Hi, we need a floor scrubber that washes and dries hard floors by itself. The customers are cleaning contractors who can no longer staff the night shift in stations, shopping centres and hospitals. Plan for about 100 machines a year. It's a premium product: they pay for a machine that turns up every night, so reliability comes before the last bit of cost. Just don't count on tooling that only pays off in the thousands.

It should do 2,000 m² an hour on open floor at no more than 1 m/s, carry 75 litres of clean water, take all of it back dirty, and work three hours on a charge. Charging is from an ordinary 230 V socket. It has to pass 1.1 m doorways and fit small goods lifts, so keep it under 1.7 m long and 1.5 m high with everything that sticks out, and under 400 kg with its water. There are 8% ramps between halls. It drives up and down them, and it must stay put on one with the power off.

People will be walking around it. It has to notice them near the floor on every side and stop within a metre from full speed on the level, and that must not depend on the navigation computer. Anyone must be able to stop it from the front or the back. A cleaner must also be able to steer it by hand, push it out of the way alone when the battery is flat, and change whatever wears on the floor without tools.

**Design reasoning**

**What the area and the ramps ask for**

At 1 m/s, 2,000 m² an hour needs a strip 0.56 m wide, before any overlap. I take a 650 mm pad, which gives 0.65 × 1 × 3,600 = 2,340 m²/h.

I estimate 277 kg dry, so 352 kg with 75 kg of water. On 8% that pulls 352 × 9.81 × 0.08 = 276 N downhill. Rolling resistance of about 1.5% adds 52 N when climbing.

**Dirty water above clean, electronics between**

Two tanks end to end would keep the weight low. But 75 litres in a section of 0.55 × 0.3 m is 0.45 m of extra length, and the machine would be nearly 2 m long. So the recovery tank sits on top of the solution tank, with an aluminium belt between them for computer, charger and vacuum motor. The price is a high centre of gravity when the dirty tank is full.

The vacuum motor's 11.2 kPa can hold up 1.14 m of water, and the inlet pipe ends 1,055 mm above the floor. Motor and suction duct stay on the frame. The tank shuts down onto their foam gaskets, so the suction hose does not cross the tank's hinge.

Four 6 V, 238 Ah lead blocks stand in a well in the solution tank. Lithium cells of the same 5.7 kWh would weigh less than half. Here the weight is useful: 120 kg centred 195 mm behind the axle gives 230 N m that keeps the castors down when the deck is raised.

**Two driven wheels, and what happens when it brakes**

A single steered drive wheel at the front would stand where the scrub deck has to be. I use two 250 mm wheels at 500 mm track, steered by their speed difference, with two castors behind.

- **Torque.** Climbing with deck and squeegee raised takes 328 N / 2 × 0.125 m = 20.5 N m a wheel. A 300 W motor with 30:1 gearing would give 18 N m steadily, 12% too little. With 36:1 it gives 18 × 36 / 30 = 21.6 N m, and 48 N m for seconds. The price is a top speed of 1.09 m/s, which is still enough, and a machine that is harder to push.
- **Shaft and bearings.** With the castors off the floor, a wheel carries 1,730 N at 66 mm from the outer bearing. That is 114 N m, or 74 MPa in the 25 mm shaft, and 3.4 kN on that bearing. The gearmotor's maker has to confirm both, with notches and shocks. A folded tie joins the gearboxes, so this moment does not splay the chassis.
- **Holding.** The spring brakes give 2 × 0.8 × 36 / 0.125 = 461 N against 276 N. The worm has four starts and can be driven backward, so with the brake levers thrown the machine can be pushed.

With the dirty tank full and the clean one empty, I estimate that the castors lift at 1.8 m/s². A controlled stop of 1 m/s² down a ramp already asks 1.0 + 0.78. Castors ahead of the pad would prevent this, but they would take load off the drive wheels at the foot of a ramp. Instead, two rollers hang 12 mm above the floor, 125 mm ahead of the axle, and catch the machine.

**One pad in orbit**

Two disc brushes would cover the width. A 350 mm disc at 200 rpm has a rim speed of 3.7 m/s and throws water past the squeegee. A rectangular pad on a 2.5 mm eccentric at 2,200 rpm moves at 0.58 m/s, and needs one motor and no gears.

The penalty is shaking: 5 kg × 2.5 mm × (230 rad/s)² = 660 N. A half ring low round the bearing and a plate above it, reaching out the other way, balance the pad in two planes. Four rubber mounts keep the pad from turning. Friction asks about 300 N × 0.5 × 2.5 mm = 0.4 N m, and the motor gives 2.1.

The deck hangs on a parallelogram of 150 mm links, so the pad stays level. It weighs about 30 kg, and the 750 N screw actuator has more than twice the force needed. The actuator's pin runs in 50 mm slots, so in work the deck rests on the floor by its own weight and can rise 30 mm or sink 20 mm.

**A squeegee wider than the machine**

The blades span 926 mm, to catch water in turns as well. They trail on an arm that swings 38° each way. When raised, a roller on the arm runs into a notch under the chassis and locks the swing.

The lift needs about 11 kg × 9.81 × 0.29 m = 31 N m. The actuator gives 1,500 N × 0.109 m = 163 N m. The beam sits in open slots under two star knobs, so it pulls free if it strikes something.

**Shapes that suit 100 a year**

- **Tanks and nose** are rotationally moulded HDPE. Moulds for injection or blow moulding would not pay off. The process asks for 2° of draft on cores, and its size scatters by about 0.5%. M8 bolts therefore pass 14 mm holes under thick washers, and every insert sits in a closed boss, so no insert's hole opens into the water.
- **Chassis, deck and brackets** are laser-cut, folded and welded S235, powder-coated. The squeegee beam is stainless, and the belt aluminium.
- **Console cover and lid** are vacuum-formed. Small covers are printed in PA12, and bushes are turned from acetal.
- **Bought:** gearmotors, castors, actuators, pump, vacuum motor, sensors and switchgear.

**A stop chain without the computer**

Three safety laser scanners, one in the nose and one on each side near the rear, report to a safety controller. It also reads both wheel encoders and limits the speed, and its built-in tilt sensor lowers that limit to 0.5 m/s down ramps. An entered field ramps the wheels down and then removes their torque on two channels. The two stop buttons also drop the main contactor, and the brakes close. Lidar, depth camera and ultrasonic sensors serve navigation only.

Cables run from the console down a channel in the rear of the solution tank. The recovery tank is wired on the bench and parts from the frame at two plugs by its hinge. Of the hoses, only the drain hose crosses that hinge.

**Building and opening it**

The chassis comes first, then deck, squeegee and castors, solution tank, wheels, batteries, belt, bulkhead, vacuum motor, console, recovery tank and nose. For service the empty recovery tank tilts 90° onto a wire stay. Fuse boxes and board are behind a hatch in the console. The nose comes off with two knobs.

**Check against the brief**

- 2,000 m²/h: met on straight runs without overlap, 2,340. Overlap and turns may take 340 of that, and are to be tested.
- 75 litres each way: estimated at 81 clean and 77 dirty, to be tested by filling. The clean tank needs a fill mark at 75, or its last 4 litres find the dirty one full.
- Drying: not shown. The vacuum left with air flowing has to be worked out, and the pick-up tested, also in turns.
- Three hours: to be tested. 238 Ah / 55 A is 4.3 h, but lead blocks give less at that current. Three hours take 165 Ah; if the maker's discharge curve doesn't show that for aged blocks, they must be larger.
- 230 V charging: met at 2.5 A, but slow. 238 Ah / 16 A is at least 15 h from flat.
- Size: met. About 1.53 m long over the hose, 0.93 m wide, 1.33 m high, against 1.7, 1.1 and 1.5.
- 400 kg: 352 by estimate, to be weighed.
- 8% ramps: long ones are to be tested. A motor gives 21.6 N m steadily against 20.5, only 5% over on an estimated weight. Holding is met, 461 N against 276.
- Stop within a metre on the level: not shown yet. Braking takes 1² / (2 × 1) = 0.5 m, which leaves 0.5 s for reaction. The delays of scanner, controller and drive have to be added up, and grip tested behind the wet pad. With power cut on a down ramp, the brakes alone leave (461 − 276) / 352 = 0.53 m/s², or 0.95 m from full speed, where 30:1 gearing would need 1.6 m; gear friction shortens that by an unknown amount. The tilt sensor therefore holds the machine to 0.5 m/s down ramps, which leaves 0.5² / (2 × 0.53) = 0.24 m plus reaction.
- Seeing people all round: to be tested. The squeegee's suction port crosses the rear scan plane, and each rear scanner has to cover the other's shadow. The fields have to be plotted with the squeegee down, raised and swung; if a gap is left, a scanner must move.
- Stop from both ends, and steering by joystick: met, with a button 1.1 m up within reach from either end.
- Pushing by one person: to be tested. It takes 52 N plus the gears' drag; if that is too much, the wheels need a clutch.
- Wear parts without tools: met for pads and blades. The pads cling on, and one thumb screw frees each blade. Missed for the wheels, which need tools. Drive wheels and castors come off only with the machine jacked up, so I ask the buyer: may a fitter change the wheels, if cleaners can change pads and blades?
- Cost: not costed.

Known weak spots: the rear scanners stand out to 371 mm from the centre line, so the orbiting pad's edge stays at least 43 mm from a wall, even with the squeegee swung aside. The rear batteries reach under the belt's floor, so they come out only after the front pair has made room. The deck's own frequencies must stay clear of the pad's 36.7 Hz, which needs a running test.

A long ramp must be climbed with 75 litres aboard before I release the machine for ramps. The wheels in the model below still need tools, and wait for the buyer's answer. If cleaners are to change them, hubs that open by hand and a built-in jack have to be worked out.

design.py (build123d, millimetres) builds the pieces and their assembly, and ends with product, the parts list, where each made piece names the folder of its shop programs. Its other words: bodies: what moves as one, the first standing still; joins: how the copies of a body hold; joints: a tree, each at 0 in the pose drawn; stops: copies that meet at the end of a range; loops: pins that close a linkage; couples: gears, screws, belts and cables; followers: pushed along until they touch; rolls: how it runs on the floor; springs: their two ends; cables: drawn only; order: each copy with the way it comes from, and how far; show: about six seconds of the product at work; along: threaded on before the wire is fixed; slings: cloth or cord fast to two bodies; yearly: how many are made in a year; spec: the ratings, loads, sizes and flows of such a product; drives: what moves each axis; tools: tool points with their payload; unit: two parts of one bought reducer or screw; harnesses: wires and cables with their ends, holds and runs, cut to length. Part 1 of 6:

FILE: design.py
"""Autonomous scrubber-dryer with an orbital deck. It drives toward -y; +x is its left side; the origin lies under the drive axle."""
import math
from contextlib import contextmanager
from functools import cache

from build123d import *


SIDES = (-1, 1)
UP, DOWN, LEFT, RIGHT, FRONT, REAR = (0, 0, 1), (0, 0, -1), (1, 0, 0), (-1, 0, 0), (0, -1, 0), (0, 1, 0)
CUT, KEEP = Mode.SUBTRACT, Mode.INTERSECT
HANGING = Rot(180, 0, 0)
FAR = 900  # reach of a through cut
CLEAR = {3: 3.4, 4: 4.5, 5: 5.5, 6: 6.6, 8: 9, 10: 11}  # ISO 273 clearance holes
SINK_M4 = 8.4  # counterbore for an ISO 7380 head
OVERSIZE, THICK_WASHER_T = 14, 4  # M8 holes over inserts, under DIN 6340 washers: they take 0.5 % of scatter in a moulding's size
OVERSIZE_M4 = 5.2  # holes of the bought fittings that sit on two M4 inserts, for the same scatter
INSERT = {4: (10, 14), 6: (12, 19), 8: (13, 23)}  # blind cored holes for the heat-set inserts, by thread: diameter, depth to the ball end
INSERT_KNURL, INSERT_SUMP = 0.4, 3  # the knurl is so much larger than its hole, and the hole so much deeper than the insert
INSERT_HEAD = {8: 20}  # a countersunk head of 90 degrees lies flush and spans the oversize hole, so the bolt clamps metal to metal
BOSS_WALL = {4: 4.2, 6: 6.4}  # by the moulding's wall: the hot core pins take on more melt than the shell does
CORE_DRAFT = 2  # degrees, on every core that a tank shrinks onto
CORE_SLOPE = math.tan(math.radians(CORE_DRAFT))


def oblong(x0, x1, y0, y1, radius=0):
    return [(x, y, radius) if radius else (x, y) for x, y in ((x0, y0), (x1, y0), (x1, y1), (x0, y1))]


def grid(dx, dy, x=0, y=0):
    return [(x + i * dx / 2, y + j * dy / 2) for i in SIDES for j in SIDES]


def both_sides(half):
    """Corners of the +x half, then their mirror images."""
    return [*half, *[(-c[0], *c[1:]) for c in reversed(half) if c[0]]]


def polar(radius, angle, x=0, y=0):
    return x + radius * math.cos(math.radians(angle)), y + radius * math.sin(math.radians(angle))


def seat(at, out=UP, across=None):
    """A place whose z points out of a face."""
    out = Vector(out).normalized()
    return Plane(at, x_dir=across or (REAR if abs(out.X) > 0.99 else Vector(LEFT) - out * out.X), z_dir=out).location


# Plan of the body, shared by both tanks and the belt
BODY_HALF, TAPER_Y, TAPER_R = 274, -150, 500
CORNER_X, CORNER_Y, CORNER_R, BOW, BOW_R = 222, -468, 58, 46, 750
TAPER = math.degrees(math.atan2(BODY_HALF - CORNER_X, TAPER_Y - CORNER_Y))
BELT_Z0, BELT_Z1, BELT_REAR = 668, 806, 468
TANK_WALL, RIM_R = 6, 10
PANEL_SINK, PANEL_RAMP, PANEL_TOP = 4, 22, 870  # sunk side panel: depth, slope of its rim in degrees, height at which it runs out
PANEL, PANEL_YS = oblong(-315, 400, 425, 915, 125), (-256, 390)  # its rim in y and z, and the ends of its floor at the belt

# Solution tank
CHASSIS_TOP = 220
CREASE_Z, CREASE_TILT, CREASE_STEP, CREASE_H = 386, -2, 4, 8
CREASE = Plane(Pos(0, 0, CREASE_Z) * Rot(CREASE_TILT, 0, 0))
LEDGE = CREASE.offset(-CREASE_H)
TANK_REAR, TANK_REAR_R, TANK_EDGE_R = 648, 45, 12
FLARE_ROWS = [(520, 16), (BELT_Z0 - 18, 2)]  # height, spread of the front corners
FLARE, TUCK_ROWS = 22, [(200, 8), (290, 1)]  # height, how far the skirt is drawn in
UNDERSIDE = [(-FAR, 330), (-215, 330, 130), (-85, CHASSIS_TOP, 30), (470, CHASSIS_TOP, 120), (625, 275, 120), (690, 440), (690, FAR), (-FAR, FAR)]
# Rooms that cores leave in it, each measured where it is narrowest
WELL = (-184, 184, -68, 458, 290, 700)  # battery well: it holds the blocks with 4 of play at their feet
NICHE = (-165, 165, -437, -110, 100, 555)  # room for the pad motor and the mast; it also keeps water off the overhang
BAY = (-195, 195, -362, -115, 590, 700)  # air space under the electronics
CHANNEL_HALF, CHANNEL_Y, CHANNEL_WAIST = 135, 505, 350  # hoses and cables run down here; it widens both ways from the parting
GROOVES = [(-122, -32, -200, 600, 100, 258), (80, 121, 325, 600, 100, 258)]  # cable ways above the chassis
CHANNEL_TIES = [(x, z) for xs in ((-106, -106), (-58, -58), (54, 106)) for x, z in zip(xs, (630, 330))]
EXHAUST_CLIP = Pos(-CHANNEL_HALF, 605, CHANNEL_WAIST) * Rot(0, -CORE_DRAFT, 0) * seat((0, 0, 160), LEFT, REAR)
COLUMNS, COLUMN_D = [(22, y) for y in (84, 204, 324)], 40  # moulded tubes that carry the batteries down to the chassis, and drain and air the well
SIDE_COLUMNS, SIDE_COLUMN_D, COLUMN_R = both_sides([(153, y) for y in (-15, 110, 235, 360)]), 22, 8  # more of them under the walls of the well
STRUT_D, STRUT_Z, STRUT_YS = 25, 405, (40, 220, 400)  # rods that tie the flanks to the well against the water
STRUT_X = round(WELL[1] + (STRUT_Z - WELL[4]) * CORE_SLOPE) - 2
FLANK_STRUTS = [seat((s * STRUT_X, y, STRUT_Z), (-s, 0, 0)) for s in SIDES for y in STRUT_YS]
ARCH_R, ARCH_X = 140, 202
TANK_BOLTS = [(s * x, y) for s in SIDES for x, y in ((160, -63), (165, 285))]  # a key reaches them past the gearmotors
OUTLET, OUTLET_D, OUTLET_THREAD, OUTLET_DROP = (234, 285), 28, 20, 14  # welded boss, M20 x 1.5, beside the chassis where a hand reaches the strainer
FILLER, GAUGE_X, GAUGE_Z = (190, 570), -190, (400, 600)
FILLER_D, FILLER_MOUTH, FILLER_REACH, FILLER_RISE = 50, 76, 46, 120  # the neck turns up, and its mouth stands above the tank's roof
SOLUTION_PROBE, SOLUTION_PROBE_L = seat((-182, 572, BELT_Z0), DOWN), 396
SKIRT_PLUG = seat((-269.6, 369, 245), RIGHT) * Rot(-4.5, 0, 0)  # empties the tank
FLANK_PLUG = seat((-BODY_HALF, 520, 606), RIGHT)
BATTERY_SOCKET = Pos(50, WELL[3], WELL[4]) * Rot(-CORE_DRAFT, 0, 0) * seat((0, 0, 335), FRONT)  # on the well's rear wall
BATTERY_SOCKET_SCREWS = [(12, s * 14) for s in SIDES]

# Recovery tank and lid
FLANK_R, FLANK_Z = 780, 785  # the sides lean in on this radius
ROOF = [(-522, 780), (-492, 868), (-432, 952), (-340, 1018), (-220, 1070), (-60, 1115), (200, 1146), (500, 1152)]  # y, z on the centre line
ROOF_CROWN, SHOULDER_R, FLANK_PINCH = 72, 66, 0.12  # the front narrows by this much a mm of height
SCOOP, SCOOP_LEAN = [(152, -570), (116, -432, 60), (50, -396, 80)], 7  # recess down the front
LID_SEAT = Pos(0, 178, 1108) * Rot(3.5, 0, 0)
LID_W, LID_L, LID_R, LID_T, LID_H, LID_CROWN_R = 286, 470, 35, 4, 30, 620
DOME_R, DOME_Y, DOME_H, LID_GASKET_T = 135, -80, 90, 4
# The floor falls from both ends, in three open lanes, to a gutter across the tank; this falls to the drain, and is the girder of the floor
DISH, DISH_DEPTH, DISH_RAMP = (212, -364, 394), 12, 36  # half width, front and rear edge
SUMP_Y, SUMP_W, SUMP_FALL = -34, 52, 2
SUMP = (-235, 235, SUMP_Y - SUMP_W / 2, SUMP_Y + SUMP_W / 2, 714, 900)
FLOOR_RIBS = [(x - 16, x + 16, -348, 378, 760, BELT_Z1 + 55) for x in (-92, 92)]  # against water and vacuum
TANK_BACK = 460  # leaves room for the bolt heads on the bulkhead
BACK_RIBS = [(x - 20, x + 20, TANK_BACK - 26, TANK_BACK + 40, 760, top) for x, top in ((-125, 1085), (0, 1115), (125, 1085))]
MOUTH, THROAT_Z = oblong(-102, 102, -12, 372, 48), 1060  # the sunk throat stiffens the seat of the lid
ROOF_STRUTS, ROOF_STRUT_L = [LID_SEAT * Pos(s * 136, -178, -TANK_WALL) * HANGING for s in SIDES], 298  # they keep floor and roof apart under vacuum

# Nose cover
NOSE_WALL, NOSE_Z0, NOSE_Z1, NOSE_CROWN_R, NOSE_BACK = 4, 114, 383, 1050, -372
NOSE_FOOT_Y, NOSE_LEAN, NOSE_RIM_R = -603, 4, 9
NOSE_FACE = Pos(0, NOSE_FOOT_Y, NOSE_Z0) * Rot(90 - NOSE_LEAN, 0, 0)  # x across, y up the face, z out of it
NOSE_ROWS = [(NOSE_Z0 - 16, 268), (NOSE_Z1 + 10, 232)]  # height, half width at the front corners
NOSE_SIDE = [(-FAR, NOSE_Z0), (-556, NOSE_Z0, 12), (-556, 165, 30), (-325, 245, 40), (-335, 322, 20), (-380, 327, 20), (-380, FAR), (-FAR, FAR)]
NOSE_INNER, NOSE_ARM_T = 196.5, 8
NOSE_PIN, NOSE_SLOT, ARM_DOWELS = (-358, 262), 10.2, [(-135, 195), (-88, 195)]  # these set the pitch of the front scanner
NOSE_ROOMS = [(-NOSE_INNER, NOSE_INNER, -546, 0, 0, 338), (-147, 147, -465, 0, 0, FAR)]
KNOB_Y, KNOB_Z, POCKET_X, POCKET_MOUTH = -495, 298, 228, 270
POCKET = oblong(-532, -387, 268, 328, 28)
LIGHT_V, LIGHT_PITCH, HOOD_V = 177, 218, 95  # v: up the nose's face
LIGHT_SET, HOOD_SET = 3, 1.5  # slots under the screw heads take up the scatter of the moulded pitch

# Console
BULKHEAD_Y, BULKHEAD_T, BULKHEAD_KNEE = 474, 5, BELT_Z0 + 12  # its rear face
CONSOLE = [(270, 600), (270, 905, 650), (196, 1118, 150), (128, 1198, 60)]
COVER_T, COVER_REAR, COVER_DRAFT, COVER_R = 3, 645, 8, 18
DASH = Pos(0, 605, 1118) * Rot(-58, 0, 0) * Rot(0, 0, 180)  # sloping dashboard
FOOT_BOLTS = [(s * x, 520) for s in SIDES for x in (178, 230)]
COVER_POSTS = [(s * x, z) for s in SIDES for x, z in ((216, 758), (172, 1025))]
LOW_POSTS = both_sides([(40, 738)])  # these hold the cover while the hatch is off
BELT_LUGS, BELT_LUG = [(s * 257, 780) for s in SIDES], (30, 32, 10)  # they prop the bulkhead against the push on the handle, and earth it
HATCH = [(227, 746, 10), (227, 800, 60), (186, 945, 60), (183, 1036, 10)]  # half of the cover over fuses and board
HATCH_T, HATCH_OPENING = 2, [(198, 772, 20), (198, 845, 40), (168, 945, 40), (152, 1024, 20)]
HOSE_Z, DRAIN_X, EXHAUST_X = 718, 84, -146
HOSE_PORTS = [(x, HOSE_Z) for x in (DRAIN_X, EXHAUST_X)]
HOSE_D, HOSE_R, HOSE_ARCH = 44, 136, oblong(-27, 27, 600, 743, 24)  # the suction hose leaves the cover through this arch
PORTS = {"battery": (150, 712), "tank": (208, 712), "belt": (-208, 712)}  # cable holes in the bulkhead
PORT_D, HOSE_PORT_D, LIDAR_PORT_D, GROMMET_WALL = 44, 56, 30, 4
FOAM_T, FOAM_GAP = 3, 2  # gaskets of cover and hatch, free and squeezed
HATCH_Y = COVER_REAR + FOAM_GAP
DRAIN_CLIP = seat((-45, HATCH_Y + HATCH_T, 1002), REAR)  # holds the drain hose with its mouth above the highest water
DASH_STOP, DASH_KEY, DASH_JOYSTICK, DASH_SCREEN = DASH * Pos(-105, 0), DASH * Pos(105, 0), DASH * Pos(115, -46), DASH
PANEL_HOLE = 22.5  # IEC 60947-5-1 22 mm operators
HANDLE_D, HANDLE_WALL, HANDLE_R = 28, 2, 56
RIB_T, RIB_DEPTH, RIB_KNEE, SPIGOT_L = 4, 40, (247, 850), 50  # the handle slides on two spigots, whose ribs run down past the belt lugs
HANDLE_HALF = [(208, BULKHEAD_Y + RIB_DEPTH, 975), (208, 748, 975), (178, 596, 1199)]
HANDLE_BOLTS = [seat((s * (HANDLE_HALF[0][0] - HANDLE_D / 2), HANDLE_HALF[0][1] + SPIGOT_L / 2, HANDLE_HALF[0][2]), (-s, 0, 0)) for s in SIDES]  # reached through the hatch
GRIP_D, GRIP_LEGS = 33, (59, 205)  # foam grips, and their reach from the upper corners
LIDAR_Y, LIDAR_SHELF_Z, LIDAR_POST_H, LIDAR_T, LIDAR_CABLE_Y = 550, 1206, 16, 4, 532
LIDAR_Z = LIDAR_SHELF_Z + LIDAR_POST_H + LIDAR_T
LIDAR_POSTS, LIDAR_SCREWS, LIDAR_BOLTS = grid(96, 56, y=536), [(-30, 565), (30, 565)], [(-22, 1174), (22, 1174)]

# Chassis
PLATE_T, CHASSIS_HALF, CHASSIS_Y0, CHASSIS_Y1, CHASSIS_BEND = 5, 200, -150, 415, 11
CHASSIS_UNDER = CHASSIS_TOP - PLATE_T
CHASSIS_SIDE = [(CHASSIS_Y0, 230), (CHASSIS_Y0, 178), (-105, 178, 20), (-62, 72, 12), (62, 72, 12), (120, 118, 30), (CHASSIS_Y1, 118, 8), (CHASSIS_Y1, 230)]
CABLE_DROPS = [(-98, 130), (-98, -35)]
TRUNK_TIES, MOTOR_TIE, ARM_TIE = [(-58, y) for y in (390, 235, 60, -132)], (106, 360), (-288, 265)
ARM_OUTER = CHASSIS_HALF - PLATE_T  # the nose arms lie inside the cheeks, away from the tyres
SOCKET_BOX = seat((NOSE_ARM_T - ARM_OUTER, -400, KNOB_Z), LEFT)
SOCKET_BOX_EARS = [SOCKET_BOX * Pos(s * 24, 0) for s in SIDES]
CASTOR_X, CASTOR_Y, CASTOR_H, CASTOR_D, CASTOR_TRAIL, BRIDGE_T = 125, 362, 128, 100, 38, 8
BRIDGE_BOLTS, BRIDGE_W, SHIM_T = [(334, 175), (374, 175)], 88, 1  # shims take up the scatter of the folded widths
LASHING_HOLE, HOSE_TIE, PUMP_TIE = (255, 140), (172, 141), seat((70, 40, CHASSIS_UNDER), DOWN)
CASTOR_BOLTS = [p for s in SIDES for p in grid(80, 60, s * CASTOR_X, CASTOR_Y)]
PUMP_AT, PUMP_SCREWS, PUMP_FOOT, PUMP_PORTS = (0, -115, CHASSIS_UNDER), [(-35, -78), (30, -78)], 5.5, (70, 88)
TAB_W, TAB_H, TAB_PLAY = 16, 3, 0.2  # lugs locate in slots for welding

# Wheels and their gearmotors
WHEEL_D, WHEEL_W, WHEEL_X, RIM_D, WHEEL_RIBS, HUB_W, CAP_D, CAP_T = 250, 80, 250, 214, 24, 70, 116, 6
AXLE_D, AXLE_KEY, KEY_PLAY = 25, (8, 7, 50), 0.05  # DIN 6885 key in a D10 keyway
GEAR_X, GEAR_W, GEAR_PILOT, WORM_RISE, WORM_RATIO, PLANET_RATIO = 150, 90, 52, 40, 10, 3.6
GEAR_BOLTS = grid(80, 70)
AXLE_TIE_Y, AXLE_TIE_H, TIE_BOLTS = -70, 94, [(y, WHEEL_D / 2 + z) for y, z in GEAR_BOLTS if y < 0]
MOTOR_Y = (60, 200, 232, 255)  # where motor, brake and encoder begin and end
LEVER_AT, LEVER_THROW = (0, 216, -17), 60  # hand release of each brake
# Two rollers ahead of the axle catch the machine if a hard stop downhill lifts its castors; they clear the foot of an 8 % ramp
TIP_X, TIP_Y, TIP_D, TIP_CLEAR, TIP_LUG_Z = 66, -125, 60, 12, 114
TIP_Z = TIP_CLEAR + TIP_D / 2

# Deck and its lift
PAD_W, PAD_L, PAD_Y, PAD_Z, SCRUB_T, PAD_T, GRIP_T, PAD_PLATE_T, MOUNT_H, DECK_T = 650, 350, -360, 65, 4, 21, 2, 6, 40, 4
PLATE_Z = PAD_Z + SCRUB_T + PAD_T + GRIP_T
BEARING_Z = PLATE_Z + PAD_PLATE_T
DECK_UNDER = BEARING_Z + MOUNT_H
DECK_TOP = DECK_UNDER + DECK_T
DECK_HALF, DECK_Y0, DECK_Y1, SKIRT_Y0, SKIRT_Z, GUARD_X, GUARD_Y, GUARD_Z = 322, -535, -195, -446, 104, (254, 290), -549, 78
RAIL_X, RAIL_W, RAIL_T = 285, 40, 5
ROLLER_X, ROLLER_Y, ROLLER_D, ROLLER_W, ROLLER_BORE = 311, -485, 62, 26, 14
THROW, PAD_SHAFT_D, PAD_SHAFT_L, PAD_KEY = 2.5, 14, 30, (5, 5, 25)  # IEC 60072 shaft of frame 71, with its M5 hole
BEARING_BORE, BEARING_D, BEARING_W = 25, 52, 15  # 6205; the load turns with the inner ring, so only the outer one sits tight
END_WASHER_D, END_WASHER_T, END_SINK = 28, 3.5, 11.2  # shaft end washer, sunk for ISO 10642 M5
# The orbiting plate is balanced in two planes: a half ring hangs low round the bearing, and the plate that carries it reaches out the other way
COLLAR_D, COLLAR_H, HUB_FLANGE_D, WEIGHT_T, WEIGHT_R, WEIGHT_YS, HALF_RING_T, HALF_RING_R = 32, 8, 62, 10, 69, (-28, 63), 20, 44
WEIGHT_Z, WEIGHT_SCREWS, HALF_RING_SCREWS = BEARING_Z + BEARING_W + COLLAR_H, both_sides([(25, THROW)]), both_sides([(53, -18)])
DECK_RIB_H, DECK_RIB_X, DECK_RIB_Y, SHORT_RIB_YS = 30, 78, 74, (-88, 145)  # a frame of ribs under the motor, from skirt to skirt and on under the post
MOUNTS = grid(500, 210, y=PAD_Y)
PAD_MOTOR_BOLTS = [polar(57.5, a, y=PAD_Y) for a in (45, 135, 225, 315)]  # IEC B14 flange C140
HOUSING_BOLTS = [polar(34, a) for a in (45, 135, 225, 315)]
PEGS = [(x, y) for x in range(-280, 281, 140) for y in (-140, 140)]
PIN_D, PIN_HOLE, FORK_GAP, LINK_T, BUSH_D, BUSH_FLANGE = 10, 10.2, 20.6, 15, 14, 2.5
FORK_HALF = FORK_GAP / 2 + PLATE_T
LUG_H, POST_H, LINK_L, LINK_X, STAY_X, LINK_Y = 52, 161, 150, 160, 65, -125
LOWER_Z, UPPER_Z, DECK_PIN_Z = CHASSIS_UNDER - LUG_H, CHASSIS_TOP + LUG_H, DECK_TOP + LUG_H
LINK_ANGLE = math.degrees(math.asin((DECK_PIN_Z - LOWER_Z) / LINK_L))
DECK_PIN_Y = LINK_Y - LINK_L * math.cos(math.radians(LINK_ANGLE))
LIFT_Y, LIFT_H, LIFT_SHUT, LIFT_OUT, LIFT_STROKE, FLOAT = -225, 66, 195, 5, 90, 50  # at full stroke the deck is free to rise 30 and to sink 20
LIFT_Z = DECK_TOP + LIFT_H
MAST_Z = LIFT_Z + LIFT_SHUT + LIFT_OUT
SPRAY_D, SPRAY_Y, SPRAY_Z, SPRAY_R, SPRAY_XS, VALVE_AT = 10, -530, 153, 25, (-245, 260), (172, -455, DECK_TOP)
VALVE = Pos(VALVE_AT) * Rot(0, 0, 90)
JET_D, JET_X, JET_DIP, JET_SPLAY, SPRAY_WALL, SPRAY_CLIPS = 1.5, 225, 40, 50, 1, (-202, -22, 157)  # the jets fan out over the width of the pad
JETS = [Pos(x, SPRAY_Y, SPRAY_Z) * Rot(0, 0, JET_SPLAY * x / JET_X) * Rot(90 + JET_DIP, 0, 0) * Pos(0, 0, SPRAY_D - 2) for x in range(-JET_X, JET_X + 1, 45)]
PAD_SINK = 13.44  # ISO 10642 M6

# Squeegee, drawn standing on the floor and raised about its hinge
CRANK_Y, CRANK_ARM, RAISED, SWING_Y, SWING = 190, POST_H - LUG_H, 10.5, 250, 38
RAISE = Pos(0, CRANK_Y, LOWER_Z) * Rot(RAISED, 0, 0) * Pos(0, -CRANK_Y, -LOWER_Z)
RAM_SHUT, RAM_STROKE, RAM_FLOAT = 140, 25, 10
ARM_BEND, BRIDGE_BEND = 16, 12
RAM_SLOT = (CRANK_Y - RAM_FLOAT / 2, LOWER_Z - CRANK_ARM)
RAM_Y = RAM_SLOT[0] - RAM_SHUT
BOSS_W, BOSS_Z0, ARM_Z, ARM_T, ARM_DROP_Y, STUD_D, STUD_BUSH_D = 30, 114, 156, 10, 514, 18, 22
ARM_HALF, ROLL, ROLL_Z = 50, 2, ARM_Z + ARM_T - BOSS_W / 2  # the beam rocks about a lengthwise stud
SPRING_X, SPRING_Y0, SPRING_Y1, SPRING_D, SPRING_WIRE = 56, 226, 375, 20, 2.3
# As the arm rises, its roller runs up a V under the chassis into a notch, which locks the swing
CAM_ROLLER, CAM_ROLLER_D, CAM_ROLLER_W = seat((0, SWING_Y + 52, ARM_Z + ARM_T + 10), REAR), 19, 11
CAM_Y, CAM_HALF, CAM_DEPTHS, CAM_NOTCH, CAM_NOTCH_D = 298, 43, (10, 26), 17, 22
BEAM_Z, BEAM_T, BLADE_T, WEB_T, CLAMP_T, BLADE_SCREW_Z, STRAIGHT = 57, 5, 3, 4, 2, 28, 20
BLADE_WIPE = 4  # the blades reach so far below the floor wheel, and lie over on the floor
# Each blade is buttoned on pins at half its height, so all four edges can be used. Its strap slides under their heads, and one thumb screw locks it
BLADE_PIN_D, BLADE_PIN_HEAD, KEYHOLE_L = 5.5, 8.5, 10  # DIN 923 M4
PORT_LEAN, PORT_R, PORT_LEG = 55, 76, 97  # the suction port leans back, into the loop of its hose
FRONT_BOW, REAR_BOW = (-125, 655, 42.5), (-47, 612, 46.5)  # of each web: centre y, inner radius, half angle
BLADE_SCREWS, NOTCHES = {FRONT_BOW: [12.5 * k for k in range(-3, 4)], REAR_BOW: [11.5 * k for k in range(-4, 5)]}, range(-35, 36, 10)  # degrees
SUCTION_D, PORT_WALL, SUCTION_Y, CLAMP_KNOBS, FLOOR_WHEEL_Y = 38, 1.5, 549, [(-72, 550), (72, 550)], 612
HEELS, JACKS, HEEL_H = both_sides([(40, 538)]), both_sides([(42, 600)]), 2.75  # the beam tips on two button heads, and two jack bolts set its pitch
FOOT_Z, BEAM_SCREWS = BEAM_Z + BEAM_T + HEEL_H, both_sides([(264, 490)])

# Scanners
REAR_SCAN = (326, 400, 188)  # middle of its back, underside of its body
BRACKET_T, GUARD_PLATE_Z, REAR_SCAN_H = 5, 139, 45
REAR_SCAN_SCREWS = [*[seat((s * 22, 0, 20), FRONT) for s in SIDES], Pos(0, 34, REAR_SCAN_H)]
FRONT_SCAN = Pos(0, -632, 170)
HOOD_W, HOOD_SCREW_X, HOOD_FOOT, SCANNER_W = 118, 51, 4, 88

# Belt
BAND_T, FLOOR_T, SEAM, RIM_W = 2, 4, 2, 30
RIM_REAR, RIM_TAPE_W = 396, 10  # the rim and its seal pass ahead of the tank's back ribs


def flank(y, proud=0):
    """The x of the body's side."""
    return BODY_HALF + proud - max(TAPER_Y - y, 0) * math.tan(math.radians(TAPER))


CHEEK = [(134, -502, 18), (flank(-477), -477, 42)]
BAND_HALF = [*SCOOP[:0:-1], *CHEEK, *[(flank(y, -sink), y, r) for y, sink, r in (
    (PANEL_YS[0] - 14, 0, 20), (PANEL_YS[0], PANEL_SINK, 20), (TAPER_Y, PANEL_SINK, TAPER_R), (PANEL_YS[1], PANEL_SINK, 20), (PANEL_YS[1] + 14, 0, 20))], (BODY_HALF, BELT_REAR)]
BELT_BOLTS = [(s * x, y) for s in SIDES for x, y in ((200, -400), (242, 20), (242, 420))]
BELT_TIES, SONAR_TIES = [(212, 0), (212, 200), (212, 380)], [(232, -110), (230, 160)]  # on each side
CHARGER_TIES, COMPUTER_TIE, CORD_D, CORD_CLIPS = [(194, 0), (194, 204)], (212, -110), 7.1, [(x, -120) for x in (-135, -75)]
EARTH_STUD = (12, -215)
HATCHWAY = oblong(-183, 183, -78, 440, 8)  # over the batteries
VENT_Y, VENT_Z, VENT_FAN, VENT_SCREWS = 120, 737, (120, 25), grid(105, 105)  # on the left side
EXIT_Y, EXIT_Z, EXIT_LOUVRE, EXIT_SCREWS, LOUVRE_T = -35, 720, (148, 84), grid(134, 66), 8
VENT_SLOTS = [*[(VENT_Y + y, VENT_Z, 96) for y in range(-40, 41, 10)], *[(EXIT_Y + y, EXIT_Z, 68) for y in range(-55, 56, 10)]]  # y, z, length: 51 cm2 in and 48 cm2 out
MASTER_Y, MASTER_D, MASTER_DEPTH, MASTER_PITCH = 363, 46, 34, 68  # the battery's master switch, on the left side
NOTCH_W, NOTCH_Z = 34, 770  # for the camera cables
SONAR_Z, SONAR_YS, SONAR_D, SONAR_PITCH, INLET_Y = 733, (-205, 315), 22, 32, -72
STRAP_YS, STRAP_Z0, STRAP_Z1, STRAP_W, STRAP_T, STRAP_BOLTS = (-330, 235), 595, 778, 25, 2, (608, 638)
BUCKLE_Z, BAIL_L, BAIL_LEAN, KEEPER_H, KEEPER_BOLTS = 768, 68, 4.5, 5, (15, 33)
BAIL = Pos(0, -9, 7) * Rot(-BAIL_LEAN, 0, 0)  # its eyes, seen from the buckle
HINGE_YS, HINGE_X, HINGE_Z, HINGE_BOLTS, HINGE_SET = (-48, 300), 276, 805, (36, 26), 4  # the leaf on the tank has slots
CLINCH = {3: (4.2, 6.3, 1.5), 4: (5.4, 7.9, 2), 6: (8.7, 11, 4)}  # self-clinching nuts: hole, diameter, height
STRAP_SET = 6  # length of the slots by which a buckle's pull is set
TILT, STAY_SAG = 90, 61  # 25 degrees past its balance
STAY_BELT, STAY_TANK = seat((-170, HATCHWAY[0][1] - 2, BELT_Z0 + FLOOR_T + BELT_LUG[1] / 2), REAR), Pos(150, SUMP[2], SUMP[4]) * Rot(CORE_DRAFT, 0, 0) * seat((0, 0, 50), FRONT)

# On the recovery tank
POD = Pos(0, -284, 1047) * Rot(25, 0, 0)  # camera pod on the front slope
POD_T, POD_BOLTS, CAMERA_W, CAMERA_H, CAMERA_V = 9, [(-48, -30), (48, -30)], 72, 60, -34
POD_SET = 2  # slots under the washers take up the scatter of the moulded pitch
FRONT_STOP = Pos(0, -255, 1115)
POD_LUGS = [FRONT_STOP * seat((s * 62, -28, -14), (s, 0, 0)) for s in SIDES]
SPINE_W, SPINE_DEPTH, SPINE_T, SPINE_Z, SPINE_BOLTS, SPINE_TIES = 46, 30, 2, (762, 1002), (885, 940), (855, 965)
RAIL_Z, BARB, RAIL_SET = (815, 985), 0.8, 1.5  # the rail has slots for its screws too
FAN_Y, AIR_PIPE_D, PIPE_TOP, PIPE_WALL, STUB_Z = 100, 50, 1055, 3, 786
FAN_GASKET_T, FAN_H, FAN_POST_L = 25, 72, 33  # the tank shuts on the gaskets of fan and duct, and squeezes them by a third
FAN_BOLTS, FAN_BRIDGE_BOLTS, FAN_BRIDGE_W = [polar(86, a, y=FAN_Y) for a in (60, 180, 300)], grid(384, 130, y=FAN_Y), 190
INLET_PIPE, BASKET, SPOUT_FACE, SPOUT_H = (0, 230), (110, 100, 45), 28, 42
DRAIN_STUB, DRAIN_STUB_L = seat((196, SUMP[3] - TANK_WALL, 745), REAR), 33  # in the gutter's low corner, next to the hinge
ELBOW_R, ELBOW_LEG, DUCT_END, FLANGE_T, DUCT_SCREWS = 57, 66, BULKHEAD_Y + 24, 3, both_sides([(42, 0)])  # a rigid duct leads to the inlet, so the suction hose crosses no hinge
SPOUT_SCREW, PILOT = seat((0, 24, -14), REAR), 3.3
RECOVERY_PROBE_AT, RECOVERY_PROBE_L = (12, -165), 200  # it reports a full tank before the ball shuts
TANK_TIES = [(0, -335, 90), (40, -275, 15), (165, -235, 80)]  # x, y, heading

# Electrical units: place, size, cooling fins, and each socket's kind and place on top
SOCKETS = {"RJ45": (14, 13.5), "M8 4": (11.5, 11.5), "M12 8": (15.5, 15.5), "Micro-Fit 2x1": (5, 8), "Micro-Fit 2x2": (8, 8), "Micro-Fit 2x3": (11, 8), "Micro-Fit 2x4": (14, 8),
           "Mega-Fit 2x2": (14, 15), "Powerpole 4": (32.5, 9)}
CARRIER_T, CARRIER_SCREWS = 6, [(-140, 962), (8, 1010), (154, 988)]


def on_wall(x, z):
    return seat((x, BULKHEAD_Y, z), REAR, RIGHT)


def on_carrier(x, z):
    return on_wall(x, z) * Pos(0, 0, CARRIER_T)


def on_tray(x, y):
    return Pos(x, y, BELT_Z0 + FLOOR_T)


def row(kind, names, pitch, v=0, u=0):
    return {name: (kind, u + (k - (len(names) - 1) / 2) * pitch, v) for k, name in enumerate(names)}


UNITS = {
    "Supply fuses": (on_wall(175, 805), (100, 56, 36), 0, row("ring M6", ["in", "main"], 44, -15, 12) | row("ring M6", ["charge", "logic"], 68, 15)),
    "Contactor": (on_wall(55, 805), (66, 56, 36), 0, row("ring M6", ["in", "out"], 28, -15) | row("Micro-Fit 2x2", ["coil"], 0, 17)),
    "Motor fuses": (on_wall(-62, 805), (100, 56, 36), 0, row("ring M6", ["in", "pad"], 56, -15) | row("ring M6", ["board", "drive", "fan"], 28, 15)),
    "Relay pair": (on_wall(-188, 805), (90, 56, 36), 0, row("ring M5", ["fan in", "fan"], 56, 15) | row("ring M5", ["pad in", "pad"], 56, -15) | row("Micro-Fit 2x2", ["coils"], 0)),
    "Minus bar": (on_wall(140, 886), (156, 22, 36), 0, row("ring M6", ["fan", "charge", "in", "logic", "pad", "drive"], 26)),
    "Wheel drive": (on_wall(-105, 910), (160, 84, 36), 5, row("Powerpole 4", ["left", "right"], 38, -24, 34) | row("ring M5", ["minus", "plus"], 22, -24, -54)
                    | row("Micro-Fit 2x2", ["bus"], 0, 24, -16) | row("Micro-Fit 2x4", ["safety"], 0, 24, -46)),
    "Safety controller": (on_wall(92, 945), (164, 60, 36), 0, row("M12 8", ["left", "front", "right"], 28, -14, -14) | row("Micro-Fit 2x2", ["coil"], 0, -14, 44)
                          | row("Micro-Fit 2x2", ["front stop", "rear stop", "supply"], 28, 16, -14) | row("RJ45", ["net"], 0, 16, 44)
                          | row("Micro-Fit 2x2", ["left encoder", "right encoder"], 140, -18) | row("Micro-Fit 2x1", ["charger"], 0, 8, -70)
                          | row("Micro-Fit 2x4", ["drive"], 0, 0, 70) | row("Micro-Fit 2x3", ["joystick"], 0, 18, 70)),
    "Converter": (on_carrier(92, 1008), (110, 44, 30), 3, row("Micro-Fit 2x2", ["camera"], 0, 0, -38) | row("Micro-Fit 2x1", ["switch", "safety", "computer", "in"], 19, 0, 9.5)),
    "Network switch": (on_carrier(75, 1062), (140, 36, 26), 0, row("Micro-Fit 2x1", ["supply"], 0, 0, -58) | row("RJ45", ["camera", "safety", "computer", "screen", "lidar"], 22, 0, 12)),
    "Computer": (on_tray(-100, -205), (160, 130, 42), 9, row("RJ45", ["net"], 0, 48, -54)
                 | row("Micro-Fit 2x2", ["supply", "drive", "board"], 30, 48, 10) | row("Micro-Fit 2x2", ["sonar"], 0, -48, 40)),
    "Sonar hub": (on_tray(-85, -320), (160, 36, 20), 0, row("M8 4", ["1", "2", "3", "host", "4", "5", "6"], 22)),
    "Charger": (on_tray(110, -195), (130, 190, 52), 9, row("Mega-Fit 2x2", ["out"], 0, 76, 30) | row("Micro-Fit 2x1", ["inhibit"], 0, 76, 4) | row("ring M4", ["earth"], 0, -76, -45)),
}
CHARGER_INLET = UNITS["Charger"][0] * seat((-65, 75, 18), RIGHT)  # M12 power, S-coded for 230 V; the plug passes the hole and the nut of the mains inlet
EAR, COLLAR = 12, 4  # mounting ears and socket collars of those units
BOARD_W, BOARD_H, BOARD_T, BOARD_GAP = 140, 84, 1.6, 8
BOARD_AT, BOARD_HOLES = on_carrier(-80, 1012), grid(130, 74)


# ---------------------------------------------------------------- outlines and places
def rounded_edges(corners, inset=0.0, closed=True):
    """Lines and tangent arcs through corners (x, y, radius), moved to their left by inset."""
    points, stops = [Vector(*c[:2]) for c in corners], []
    for k, (p, corner) in enumerate(zip(points, corners)):
        come, go = (p - points[k - 1]).normalized(), (points[(k + 1) % len(points)] - p).normalized()
        if not closed:
            come, go = go if k == 0 else come, come if k == len(points) - 1 else go
        turn = math.atan2(come.cross(go).Z, come.dot(go))
        left = Vector(0, 0, 1).cross(come + go).normalized()
        p += left * (inset / math.cos(turn / 2))
        radius = corner[2] - math.copysign(1, turn) * inset if len(corner) > 2 else 0
        if radius > 0:
            reach, rise = radius * abs(math.tan(turn / 2)), math.copysign(radius / math.cos(turn / 2) - radius, turn)
            stops.append((p - come * reach, p + left * rise, p + go * reach))
        else:
            stops.append((p,))
    edges = []
    for k, stop in enumerate(stops):
        if len(stop) == 3:
            edges.append(Edge.make_three_point_arc(*stop))
        if closed or k < len(stops) - 1:
            edges.append(Edge.make_line(stop[-1], stops[(k + 1) % len(stops)][0]))
    return edges


def outline(corners, inset=0.0):
    """The face inside anticlockwise corners."""
    return Face(Wire(rounded_edges(corners, inset)))


def strip(corners, thickness):
    """The section of a bent sheet: the metal lies to the left of the line through corners."""
    near, far = rounded_edges(corners, 0, False), rounded_edges(corners, thickness, False)
    face = Face(Wire([*near, Edge.make_line(near[-1] @ 1, far[-1] @ 1), *far, Edge.make_line(far[0] @ 0, near[0] @ 0)]))
    return face if face.normal_at().Z > 0 else -face


def level(z):
    return Plane.XY.offset(z)


def lengthwise(x):
    """A plane whose sketch axes are y and z."""
    return Plane.YZ.offset(x)


def crosswise(y):
    """A plane whose sketch axes are x and z; it faces forward."""
    return Plane.XZ.offset(-y)


def point(place, x=0, y=0, z=0):
    return tuple(round(v, 3) for v in (place * Pos(x, y, z)).position)


def way(place, x=0, y=0, z=1):
    return tuple(round(v, 5) for v in (place * Pos(x, y, z)).position - place.position)


def block(x0, x1, y0, y1, z0, z1, radius=0, grow=0.0):
    """A box between limits, with all edges rounded."""
    box = Solid.make_box(x1 - x0 + 2 * grow, y1 - y0 + 2 * grow, z1 - z0 + 2 * grow, Plane((x0 - grow, y0 - grow, z0 - grow)))
    return box.fillet(radius + grow, box.edges()) if radius else box


def core(x0, x1, y0, y1, z0, z1, radius, grow, opens):
    """A box with draft: it widens upward if opens is 1, downward if it is -1."""
    box, floor = block(x0, x1, y0, y1, z0, z1, grow=grow), level(z0 - grow if opens > 0 else z1 + grow)
    box = box.draft(box.faces().filter_by(Plane.XY, reverse=True), floor, -opens * CORE_DRAFT)
    return box.fillet(radius + grow, box.edges()) if radius else box


def rod(d, z0, z1, place=Location()):
    """A cylinder along the z of a place."""
    return Solid.make_cylinder(d / 2, z1 - z0, Plane(place).offset(z0))


def prism(corners, inset=0.0):
    """A side view (y, z) drawn across the whole width."""
    return Solid.extrude(lengthwise(-FAR) * outline(corners, inset), (2 * FAR, 0, 0))


def turned(profile):
    """The half section (radius, z) of a round piece."""
    return Plane.XZ * outline(profile)


def creases(shape, angle=25):
    """The edges at which two faces meet at more than angle."""
    faces = {}
    for face in shape.faces():
        for edge in face.edges():
            faces.setdefault(edge, []).append(face)
    return ShapeList(e for e, f in faces.items() if len(f) == 2 and f[0].normal_at(e @ 0.5).get_angle(f[1].normal_at(e @ 0.5)) > angle)


# ---------------------------------------------------------------- skins of the mouldings; inset gives the inner face
def body_plan(flare=0):
    return both_sides([(0, CORNER_Y - BOW - flare / 2, BOW_R), (CORNER_X + flare, CORNER_Y - flare / 2, CORNER_R), (BODY_HALF, TAPER_Y, TAPER_R), (BODY_HALF, TANK_REAR, TANK_REAR_R)])


@cache
def panel_ramps(inset):
    """The two frustums that bound the sunk side panels."""
    slope, shift = math.tan(math.radians(PANEL_RAMP)), inset / math.cos(math.radians(PANEL_RAMP))
    with BuildPart() as ramps:
        loft([lengthwise(BODY_HALF + rise - shift) * outline(PANEL, -rise / slope) for rise in (-40, 12)])
        mirror(about=Plane.YZ)
    return ramps.part


def nose_crown(grow):
    """The vault that the nose's top and the tank's chin share."""
    return rod(2 * (NOSE_CROWN_R + grow), 0, FAR, seat((0, 0, NOSE_Z1 - NOSE_CROWN_R), FRONT))


def chin(inset):
    """The room that the nose takes under the solution tank."""
    room = Pos(0, NOSE_BACK + inset, 0) * nose_crown(2 + inset)
    return room.fillet(4 + inset, room.edges().filter_by(GeomType.CIRCLE))


def solution_flanks(inset, sink=0):
    rows = [level(z) * outline(body_plan(flare), inset + sink) for z, flare in FLARE_ROWS]
    with BuildPart() as flanks:
        extrude(rows[-1], BELT_Z0 - inset - FLARE_ROWS[-1][0])
        loft([CREASE.offset(-inset / 4) * outline(body_plan(FLARE), inset + sink), *rows])
    return flanks.part


@cache
def solution_skin(inset=0):
    ledge = LEDGE.offset(-inset / 4) * outline(body_plan(FLARE), inset - CREASE_STEP)
    flanks, panels = solution_flanks(inset) - panel_ramps(inset), solution_flanks(inset, PANEL_SINK)
    arch = rod(2 * (ARCH_R + inset), ARCH_X - inset, FAR, seat((0, 0, WHEEL_D / 2), LEFT, DOWN))
    arch = arch.fillet(14 + inset, arch.edges().filter_by(GeomType.CIRCLE))
    underside = block(-FAR, FAR, -FAR, TANK_REAR + 20, 0, BELT_Z0) - prism(UNDERSIDE, inset)
    columns = [Solid.make_cone(d / 2 + inset, d / 2 + inset + 120 * CORE_SLOPE, 120, Plane((x, y, CHASSIS_TOP - 20)))
               for d, feet in ((COLUMN_D, COLUMNS), (SIDE_COLUMN_D, SIDE_COLUMNS)) for x, y in feet]
    halves = {CHANNEL_WAIST + z: CHANNEL_HALF + abs(z) * CORE_SLOPE for z in (-250, 0, 350)}
    channel = Solid.make_loft([(level(z) * outline(oblong(-half, half, CHANNEL_Y, FAR, 20), -inset)).outer_wire() for z, half in halves.items()], True)
    rooms = [core(*WELL, 8, inset, 1), core(*BAY, 25, inset, 1), core(*NICHE, 25, inset, -1), channel, *[core(*groove, 12, inset, -1) for groove in GROOVES]]
    with BuildPart() as skin:
        add(flanks)
        add(panels)
        fillet(skin.faces().sort_by(Axis.Z)[-1].edges(), TANK_EDGE_R - inset)
        loft([ledge, CREASE.offset(-inset / 4) * outline(body_plan(FLARE), inset)])
        loft([*[level(z) * outline(body_plan(FLARE), inset + tuck) for z, tuck in TUCK_ROWS], ledge])
        for hollow in [[underside, arch, Rot(0, 0, 180) * arch], *rooms, chin(inset), columns]:
            add(hollow, mode=CUT)
            fillet(creases(skin.part, 36), (COLUMN_R if hollow is columns else RIM_R) - inset)
    return skin.part


def roof_profile(inset):
    curve = Edge.make_spline([Vector(p) for p in ROOF])
    points = [curve @ (k / 14) + (curve % (k / 14)).cross(Vector(UP)) * inset for k in range(15)]
    base = [points[-1], Vector(points[-1].X, BELT_Z0), Vector(points[0].X, BELT_Z0), points[0]]
    return Face(Wire([Edge.make_spline(points, parameters=list(range(15))), *[Edge.make_line(a, b) for a, b in zip(base, base[1:])]]))


def recovery_plan(angle, inset):
    """A level section of the flanks, so far up their curve."""
    x, z = polar(FLANK_R - inset, angle, y=FLANK_Z)
    pinch, taper = FLANK_PINCH * (z - BELT_Z1), math.tan(math.radians(TAPER))
    return level(z) * outline(both_sides([(flank(-600, -pinch), -600), (BODY_HALF, TAPER_Y + pinch / taper, TAPER_R), (BODY_HALF, TANK_REAR)]), FLANK_R - x)


def recovery_flanks(inset):
    with BuildPart() as flanks:
        loft([recovery_plan(angle, inset) for angle in range(0, 40, 7)])
    return flanks.part


def dish(inset):
    (half, front, rear), top = DISH, BELT_Z1 + inset
    low = top - DISH_DEPTH
    with BuildPart() as belly:
        add(prism([(front, top), (SUMP_Y, low), (rear, top)]))
        extrude(crosswise(0) * outline(both_sides([(half - DISH_RAMP, low), (half, top)])), FAR, both=True, mode=KEEP)
    return belly.part


def sump(inset):
    with BuildPart() as gutter:
        add(core(*SUMP, 0, -inset, 1))
        split(bisect_by=Plane(Pos(SUMP[1], 0, SUMP[4]) * Rot(0, SUMP_FALL, 0)).offset(inset))
        fillet(gutter.edges(), RIM_R - inset)
    return gutter.part

@cache
def recovery_skin(inset=0):
    floor = recovery_plan(math.degrees(math.asin((PANEL_TOP - FLANK_Z) / FLANK_R)), inset)
    flanks, panels = recovery_flanks(inset), panel_ramps(inset) - Solid.extrude(Pos(0, 0, 100) * floor, (0, 0, -FAR))
    recess = Solid.extrude(outline(oblong(-LID_W / 2, LID_W / 2, -LID_L / 2, LID_L / 2, LID_R), -8 - inset), (0, 0, 100))
    recess = LID_SEAT * Pos(0, 0, -inset) * recess.fillet(4 + inset, recess.edges().group_by(Axis.Z)[0])
    throat = Solid.make_loft([(level(THROAT_Z - inset + z) * outline(MOUTH, -12 - inset - z * CORE_SLOPE)).outer_wire() for z in (0, 100)], True)
    throat = throat.fillet(6 + inset, throat.edges().group_by(Axis.Z)[0])
    with BuildPart() as skin:
        loft([lengthwise(x) * roof_profile(inset * (1.06 if x else 1) + (ROOF_CROWN if x else 0)) for x in (-300, 0, 300)])
        add(flanks, mode=KEEP)
        add(block(-FAR, FAR, -FAR, TANK_BACK - inset, BELT_Z1 + inset, 2 * FAR), mode=KEEP)
        fillet([e for e in creases(skin.part) if e.center().Z > BELT_Z1 + 20 and e.center().Y < TANK_BACK - 20], SHOULDER_R - inset)
        extrude(level(BELT_Z1) * outline(both_sides(SCOOP), -inset), FAR, (0, *polar(1, 90 - SCOOP_LEAN)), mode=CUT)
        fillet([e for e in creases(skin.part) if e.center().Z > BELT_Z1 + 20 and e.center().Y < TAPER_Y], 16 - inset)
        add([core(*rib, 12, inset, -1) for rib in BACK_RIBS], mode=CUT)
        fillet([e for e in creases(skin.part) if e.center().Z > BELT_Z1 + 20], TANK_EDGE_R - inset)
        add([panels, recess, throat], mode=CUT)
        fillet([e for e in creases(skin.part, 36) if e.center().Z > PIPE_TOP], RIM_R - 1 - inset)
        add(dish(inset))
        add([core(*rib, 12, inset, -1) for rib in FLOOR_RIBS], mode=CUT)
        fillet([e for e in creases(skin.part, 36) if e.center().Z < BELT_Z1 + RIM_R], RIM_R - inset)
        add(sump(inset))
        fillet([e for e in creases(skin.part, 36) if SUMP[2] - 20 < e.center().Y < SUMP[3] + 20], 6 + inset)
    return skin.part


@cache
def nose_skin(inset=0):
    def plan(z, half):
        y = NOSE_FOOT_Y + (z - NOSE_Z0) * math.tan(math.radians(NOSE_LEAN))
        return level(z) * outline(both_sides([(165, y, 250), (half, y + 18, 42), (272, -300)]), inset)

    with BuildPart() as skin:
        loft([plan(z, half) for z, half in NOSE_ROWS])
        add(nose_crown(-inset), mode=KEEP)
        fillet([e for e in creases(skin.part) if e.bounding_box().min.Z > KNOB_Z and e.center().Y < -320], 26 - inset)
        add(prism(NOSE_SIDE, inset), mode=KEEP)
        fillet(creases(skin.part), NOSE_RIM_R - inset)
        for room, radius in zip(NOSE_ROOMS, (7, 6)):
            add(block(*room, 20, inset), mode=CUT)
            fillet(creases(skin.part), radius - inset)
    return skin.part


@cache
def console_skin(inset=0):
    depth = COVER_REAR - inset - BELT_REAR
    with BuildPart() as skin:
        loft([crosswise(BELT_REAR + y) * outline(both_sides(CONSOLE), inset + y * math.tan(math.radians(COVER_DRAFT))) for y in (-15, depth)])
        split(bisect_by=Plane(DASH).offset(-inset), keep=Keep.BOTTOM)
        fillet([e for e in creases(skin.part) if e.bounding_box().min.Y > BULKHEAD_Y and e.center().Z > BELT_Z0], COVER_R - inset)
    return skin.part


@cache
def lid_skin(inset=0):
    plan = oblong(-LID_W / 2, LID_W / 2, -LID_L / 2, LID_L / 2, LID_R)
    with BuildPart() as skin:
        loft([level(z) * outline(plan, inset + z / 6) for z in (-12, LID_H + 6)])
        add(rod(2 * (LID_CROWN_R - inset), -LID_L, LID_L, seat((0, 0, LID_H - LID_CROWN_R), FRONT)), mode=KEEP)
        fillet([e for e in creases(skin.part) if e.center().Z > 0], 9 - inset)
        with Locations((0, DOME_Y, DOME_H - DOME_R)):
            Sphere(DOME_R - inset, rotation=(0, 90, 0))
        split(bisect_by=level(-12))
        fillet([e for e in creases(skin.part) if e.center().Z > 0], 14 + inset)
    return skin.part


# ---------------------------------------------------------------- seats on the body
def side_seat(side, y, z, proud=0.0, lean=0.0):
    """A place on the body's side: y up, z outward."""
    heading = -TAPER if y < TAPER_Y else 0
    sink = PANEL_SINK if PANEL_YS[0] < y < PANEL_YS[1] else 0
    return Pos(side * flank(y, -sink), y, z) * Rot(0, 0, side * (90 + heading)) * Rot(90 - lean, 0, 0) * Pos(0, 0, proud)


def cheek_seat(side):
    a, b = (Vector(side * x, y, SONAR_Z) for x, y, _ in CHEEK)
    along = (b - a).normalized()
    return seat(a + along * 41, (along * side).cross(Vector(UP)), along * side)


def strap_seat(side, y):
    """The back of a strap, with local y as height above the floor. The front straps lean with the flared tank."""
    return side_seat(side, y, STRAP_Z1, 0.8, 1.8 if y < TAPER_Y else 0) * Pos(0, -STRAP_Z1)


def keeper_seat(side, y):
    """Under the bail's end, leaning with the recovery tank."""
    return strap_seat(side, y) * Pos(0, BUCKLE_Z, STRAP_T) * BAIL * Pos(0, BAIL_L) * Rot(-5.2 if y < TAPER_Y else BAIL_LEAN, 0, 0) * Pos(0, 0, -KEEPER_H)


def hinge_bolts(up):
    return [seat((BODY_HALF - PANEL_SINK, y + s * HINGE_BOLTS[0] / 2, HINGE_Z + up * HINGE_BOLTS[1]), LEFT) for y in HINGE_YS for s in SIDES]


def floor_seat(x, y):
    """A place under the recovery tank's falling floor, with z into the tank."""
    edge = DISH[1] if y < SUMP_Y else DISH[2]
    fall = DISH_DEPTH / (edge - SUMP_Y)
    return Pos(x, y, BELT_Z1 - fall * (edge - y)) * Rot(math.degrees(math.atan(fall)), 0, 0)


def ears(name):
    place, (w, _, _), *_ = UNITS[name]
    return [place * Pos(s * (w + EAR) / 2, 0) for s in SIDES]


STRAPS = [strap_seat(s, y) for s in SIDES for y in STRAP_YS]
KEEPERS = [keeper_seat(s, y) for s in SIDES for y in STRAP_YS]
SONARS = [*[side_seat(-1, y, SONAR_Z) for y in SONAR_YS[::-1]], *map(cheek_seat, SIDES), *[side_seat(1, y, SONAR_Z) for y in SONAR_YS]]
MAINS_INLET, VENT = side_seat(-1, INLET_Y, SONAR_Z), side_seat(1, VENT_Y, VENT_Z)
EXIT, MASTER = side_seat(1, EXIT_Y, EXIT_Z), side_seat(1, MASTER_Y, VENT_Z)
EXIT_NUTS, MASTER_NUTS = [EXIT * Pos(p) for p in EXIT_SCREWS], [MASTER * Pos(0, s * MASTER_PITCH / 2) for s in SIDES]
RECOVERY_PROBE = floor_seat(*RECOVERY_PROBE_AT)
TIE_MOUNTS = [floor_seat(x, y) * Rot(0, 0, heading + 90) * HANGING for x, y, heading in TANK_TIES]
EYE = side_seat(-1, 550, 640)
FILLER_SEAT = seat((FILLER[0], TANK_REAR, FILLER[1]), REAR)
GAUGE_SEATS = [seat((GAUGE_X, TANK_REAR, z), REAR) for z in GAUGE_Z]
SPINE = Pos(0, SCOOP[-1][1], BELT_Z1) * Rot(90 - SCOOP_LEAN, 0, 0) * Pos(0, -BELT_Z1)
CHANNEL_MOUNTS = [seat((x, CHANNEL_Y, z), REAR) for x, z in CHANNEL_TIES]
SOLUTION_INSERTS = {
    8: [*[seat((x, y, CHASSIS_TOP), DOWN) for x, y in TANK_BOLTS], *[Pos(x, y, BELT_Z0) for x, y in BELT_BOLTS + FOOT_BOLTS], EYE],
    6: [strap * Pos(0, z) for strap in STRAPS for z in STRAP_BOLTS],
    4: [*CHANNEL_MOUNTS, EXHAUST_CLIP, *[BATTERY_SOCKET * Pos(p) for p in BATTERY_SOCKET_SCREWS]],
}
RECOVERY_INSERTS = {
    6: [*hinge_bolts(1), STAY_TANK, *[POD * Pos(p) for p in POD_BOLTS]],
    4: [*[keeper * Pos(0, v) for keeper in KEEPERS for v in KEEPER_BOLTS], *[SPINE * Pos(0, z) for z in SPINE_BOLTS], *TIE_MOUNTS],
}
NOSE_INSERTS = {
    6: [seat((s * NOSE_INNER, *NOSE_PIN), (-s, 0, 0)) for s in SIDES],
    4: [NOSE_FACE * Pos(s * x, v) for x, v in ((LIGHT_PITCH / 2, LIGHT_V), (HOOD_SCREW_X, HOOD_V)) for s in SIDES],
}


def dome(d, length, grow=0, top=0):
    """A pin from top down, with a ball end."""
    radius, centre = d / 2 + grow, d / 2 - length
    return rod(2 * radius, centre, top) + Solid.make_sphere(radius, level(centre), -90, 0)


def core_pin(thread):
    """A cone at its root moulds the seat for an insert's head."""
    peg = dome(*INSERT[thread], top=1)
    if thread in INSERT_HEAD:
        r, head = thread / 2, INSERT_HEAD[thread] / 2
        peg += Solid.make_cone(r, head + 1, head + 1 - r, level(r - head))
    return peg


def boss(inner, d, length, wall, place):
    """The melt over a core pin, and its foot where it runs into the inner skin."""
    at, normal = min(inner.find_intersection_points(Axis(place.position, way(place))), key=lambda hit: (hit[0] - place.position).length)
    r = math.sqrt((d / 2 + BOSS_WALL[wall]) ** 2 - max((at - place.position).length + 1 - length + d / 2, 0) ** 2)
    foot = Solid.revolve(turned([(0, -2), (r + 5.5, -2), (r + 0.5, 0.5, 2), (r - 2, 5.5), (0, 5.5)]), 360, Axis.Z)
    return place * dome(d, length, BOSS_WALL[wall]) + seat(at, -normal) * foot


def bossed(skin, inserts, wall=0):
    """A pin in the mould cores each insert's hole. The melt closes over it, so that no hole opens into the water."""
    shape = skin(wall)
    return shape - [boss(shape, *INSERT[d], wall, place) if wall else place * core_pin(d) for d, places in inserts.items() for place in places]


# Holes drilled after moulding: place, diameter, depth
SOLUTION_HOLES = [(FILLER_SEAT, FILLER_D, 12), (seat((*OUTLET, CHASSIS_TOP), DOWN), OUTLET_D, 12), (Pos(SOLUTION_PROBE.position), OUTLET_D, 12), (SKIRT_PLUG, 14, 12),
                  (FLANK_PLUG, 14, 12), *[(place, 16, 12) for place in GAUGE_SEATS], *[(place, STRUT_D, 12) for place in FLANK_STRUTS]]
RECOVERY_HOLES = [*[(seat(floor_seat(*at).position, DOWN), d, 12) for at, d in (((0, FAN_Y), AIR_PIPE_D), (INLET_PIPE, SUCTION_D))], (RECOVERY_PROBE * HANGING, OUTLET_D, 12),
                  (DRAIN_STUB * Pos(0, 0, 8), SUCTION_D, 10), *[(place * Pos(0, 0, ROOF_STRUT_L), STRUT_D, 12) for place in ROOF_STRUTS]]
KNOB_SEATS = [seat((s * POCKET_X, KNOB_Y, KNOB_Z), (s, 0, 0)) for s in SIDES]
NOSE_HOLES = [*[(place * Pos(0, 0, NOSE_INNER + NOSE_WALL - POCKET_X), 12, 8) for place in KNOB_SEATS],
              (NOSE_FACE * Pos(-80, LIGHT_V), 16, 60), (NOSE_FACE * Pos(-25, 82), 22, 60)]
ROOF_PORT, ROOF_PORT_D = Pos(0, BELT_REAR, CONSOLE[-1][1]) * Rot(-COVER_DRAFT, 0, 0) * Pos(0, (LIDAR_CABLE_Y - BELT_REAR) / math.cos(math.radians(COVER_DRAFT))), 22
OPERATORS = {"Rear stop": DASH_STOP, "Key switch": DASH_KEY, "Joystick": DASH_JOYSTICK, "Screen": DASH_SCREEN}
COVER_HOLES = [*[(place, PANEL_HOLE, 8) for place in OPERATORS.values()], *[(seat((x, COVER_REAR, z), REAR), 8, 8) for x, z in COVER_POSTS], (ROOF_PORT, ROOF_PORT_D, 10),
               *[(seat((x, COVER_REAR, z), REAR), CLEAR[5], 8) for x, z in LOW_POSTS]]
HANDLE_HOLES = [(seat((s * HANDLE_HALF[0][0], COVER_REAR, HANDLE_HALF[0][2]), REAR), HANDLE_D + 2, 62) for s in SIDES]


def bores(holes):
    return [rod(d, -depth, 4, place) for place, d, depth in holes]


def discs(points, d):
    return [Pos(p) * Face(Wire.make_circle(d / 2)) for p in points]


def tie_slots(points):
    """Two slots, and between them the bridge for a cable tie."""
    return [outline(oblong(x + s * 8 - 2.5, x + s * 8 + 2.5, y - 5, y + 5, 2)) for x, y in points for s in SIDES]


def tab_slots(forks):
    half = (PLATE_T + TAB_PLAY) / 2, (TAB_W + TAB_PLAY) / 2
    return [Pos(x + s * (FORK_GAP + PLATE_T) / 2, y) * outline(oblong(-half[0], half[0], -half[1], half[1])) for x, y in forks for s in SIDES]


# ---------------------------------------------------------------- mouldings
def make_solution_tank():
    with BuildPart() as tank:
        add(bossed(solution_skin, SOLUTION_INSERTS))
        add(bores(SOLUTION_HOLES), mode=CUT)
        add(bossed(solution_skin, SOLUTION_INSERTS, TANK_WALL), mode=CUT)
    return tank.part


def make_recovery_tank():
    with BuildPart() as tank:
        add(bossed(recovery_skin, RECOVERY_INSERTS))
        extrude(level(THROAT_Z - 2 * TANK_WALL) * outline(MOUTH), FAR, mode=CUT)
        add(bores(RECOVERY_HOLES), mode=CUT)
        add(bossed(recovery_skin, RECOVERY_INSERTS, TANK_WALL), mode=CUT)
    return tank.part


def make_nose():
    with BuildPart() as nose:
        add(bossed(nose_skin, NOSE_INSERTS))
        add(bossed(nose_skin, NOSE_INSERTS, NOSE_WALL), mode=CUT)
        for side in SIDES:
            extrude(lengthwise(side * POCKET_X) * outline(POCKET), side * (POCKET_MOUTH - POCKET_X), mode=CUT)
        add(bores(NOSE_HOLES), mode=CUT)
    return nose.part


def make_knob_cup():
    """The pocket round a knob is let into the nose, whose mould can't draw sideways"""
    oval = [(y - KNOB_Y, z - KNOB_Z, r) for y, z, r in POCKET]
    with BuildPart() as cup:
        for inset, mode in ((0.3, Mode.ADD), (2.3, CUT)):
            shell = Solid.extrude(level(inset - 2.3) * outline(oval, inset), (0, 0, 50))
            add(shell.fillet(8 - inset, shell.edges().group_by(Axis.Z)[0]), mode=mode)
        split(bisect_by=Plane(Pos(0, 0, 22) * Rot(0, -6, 0)), keep=Keep.BOTTOM)
        add(rod(20, NOSE_INNER + NOSE_WALL + 0.2 - POCKET_X, -1))
        add(rod(12.2, -30, 1), mode=CUT)
    return cup.part


def make_console_cover():
    with BuildPart() as cover:
        add(console_skin())
        add(console_skin(COVER_T), mode=CUT)
        add(block(-FAR, FAR, BULKHEAD_Y + FOAM_GAP, FAR, BELT_Z0 + SEAM, 2 * FAR), mode=KEEP)
        add(bores(COVER_HOLES + HANDLE_HOLES), mode=CUT)
        extrude([crosswise(COVER_REAR) * outline(opening) for opening in (both_sides(HATCH_OPENING), HOSE_ARCH)], COVER_T, mode=CUT)
    return cover.part


def make_hatch():
    with BuildPart() as hatch:
        with BuildSketch(crosswise(0)):
            add(outline(both_sides(HATCH)))
            add([*discs(COVER_POSTS, CLEAR[5]), *discs([point(DRAIN_CLIP)[::2]], CLINCH[4][0])], mode=CUT)
        extrude(amount=-HATCH_T)
    return hatch.part


def make_hatch_gasket():
    with BuildPart() as gasket:
        with BuildSketch(crosswise(0)):
            add(outline(both_sides(HATCH)))
            add([outline(both_sides(HATCH_OPENING)), *discs(COVER_POSTS, 6)], mode=CUT)
        extrude(amount=FOAM_T)
    return gasket.part


def make_lid():
    with BuildPart() as lid:
        add(lid_skin())
        add(lid_skin(LID_T), mode=CUT)
        split(bisect_by=Plane.XY)
    return lid.part
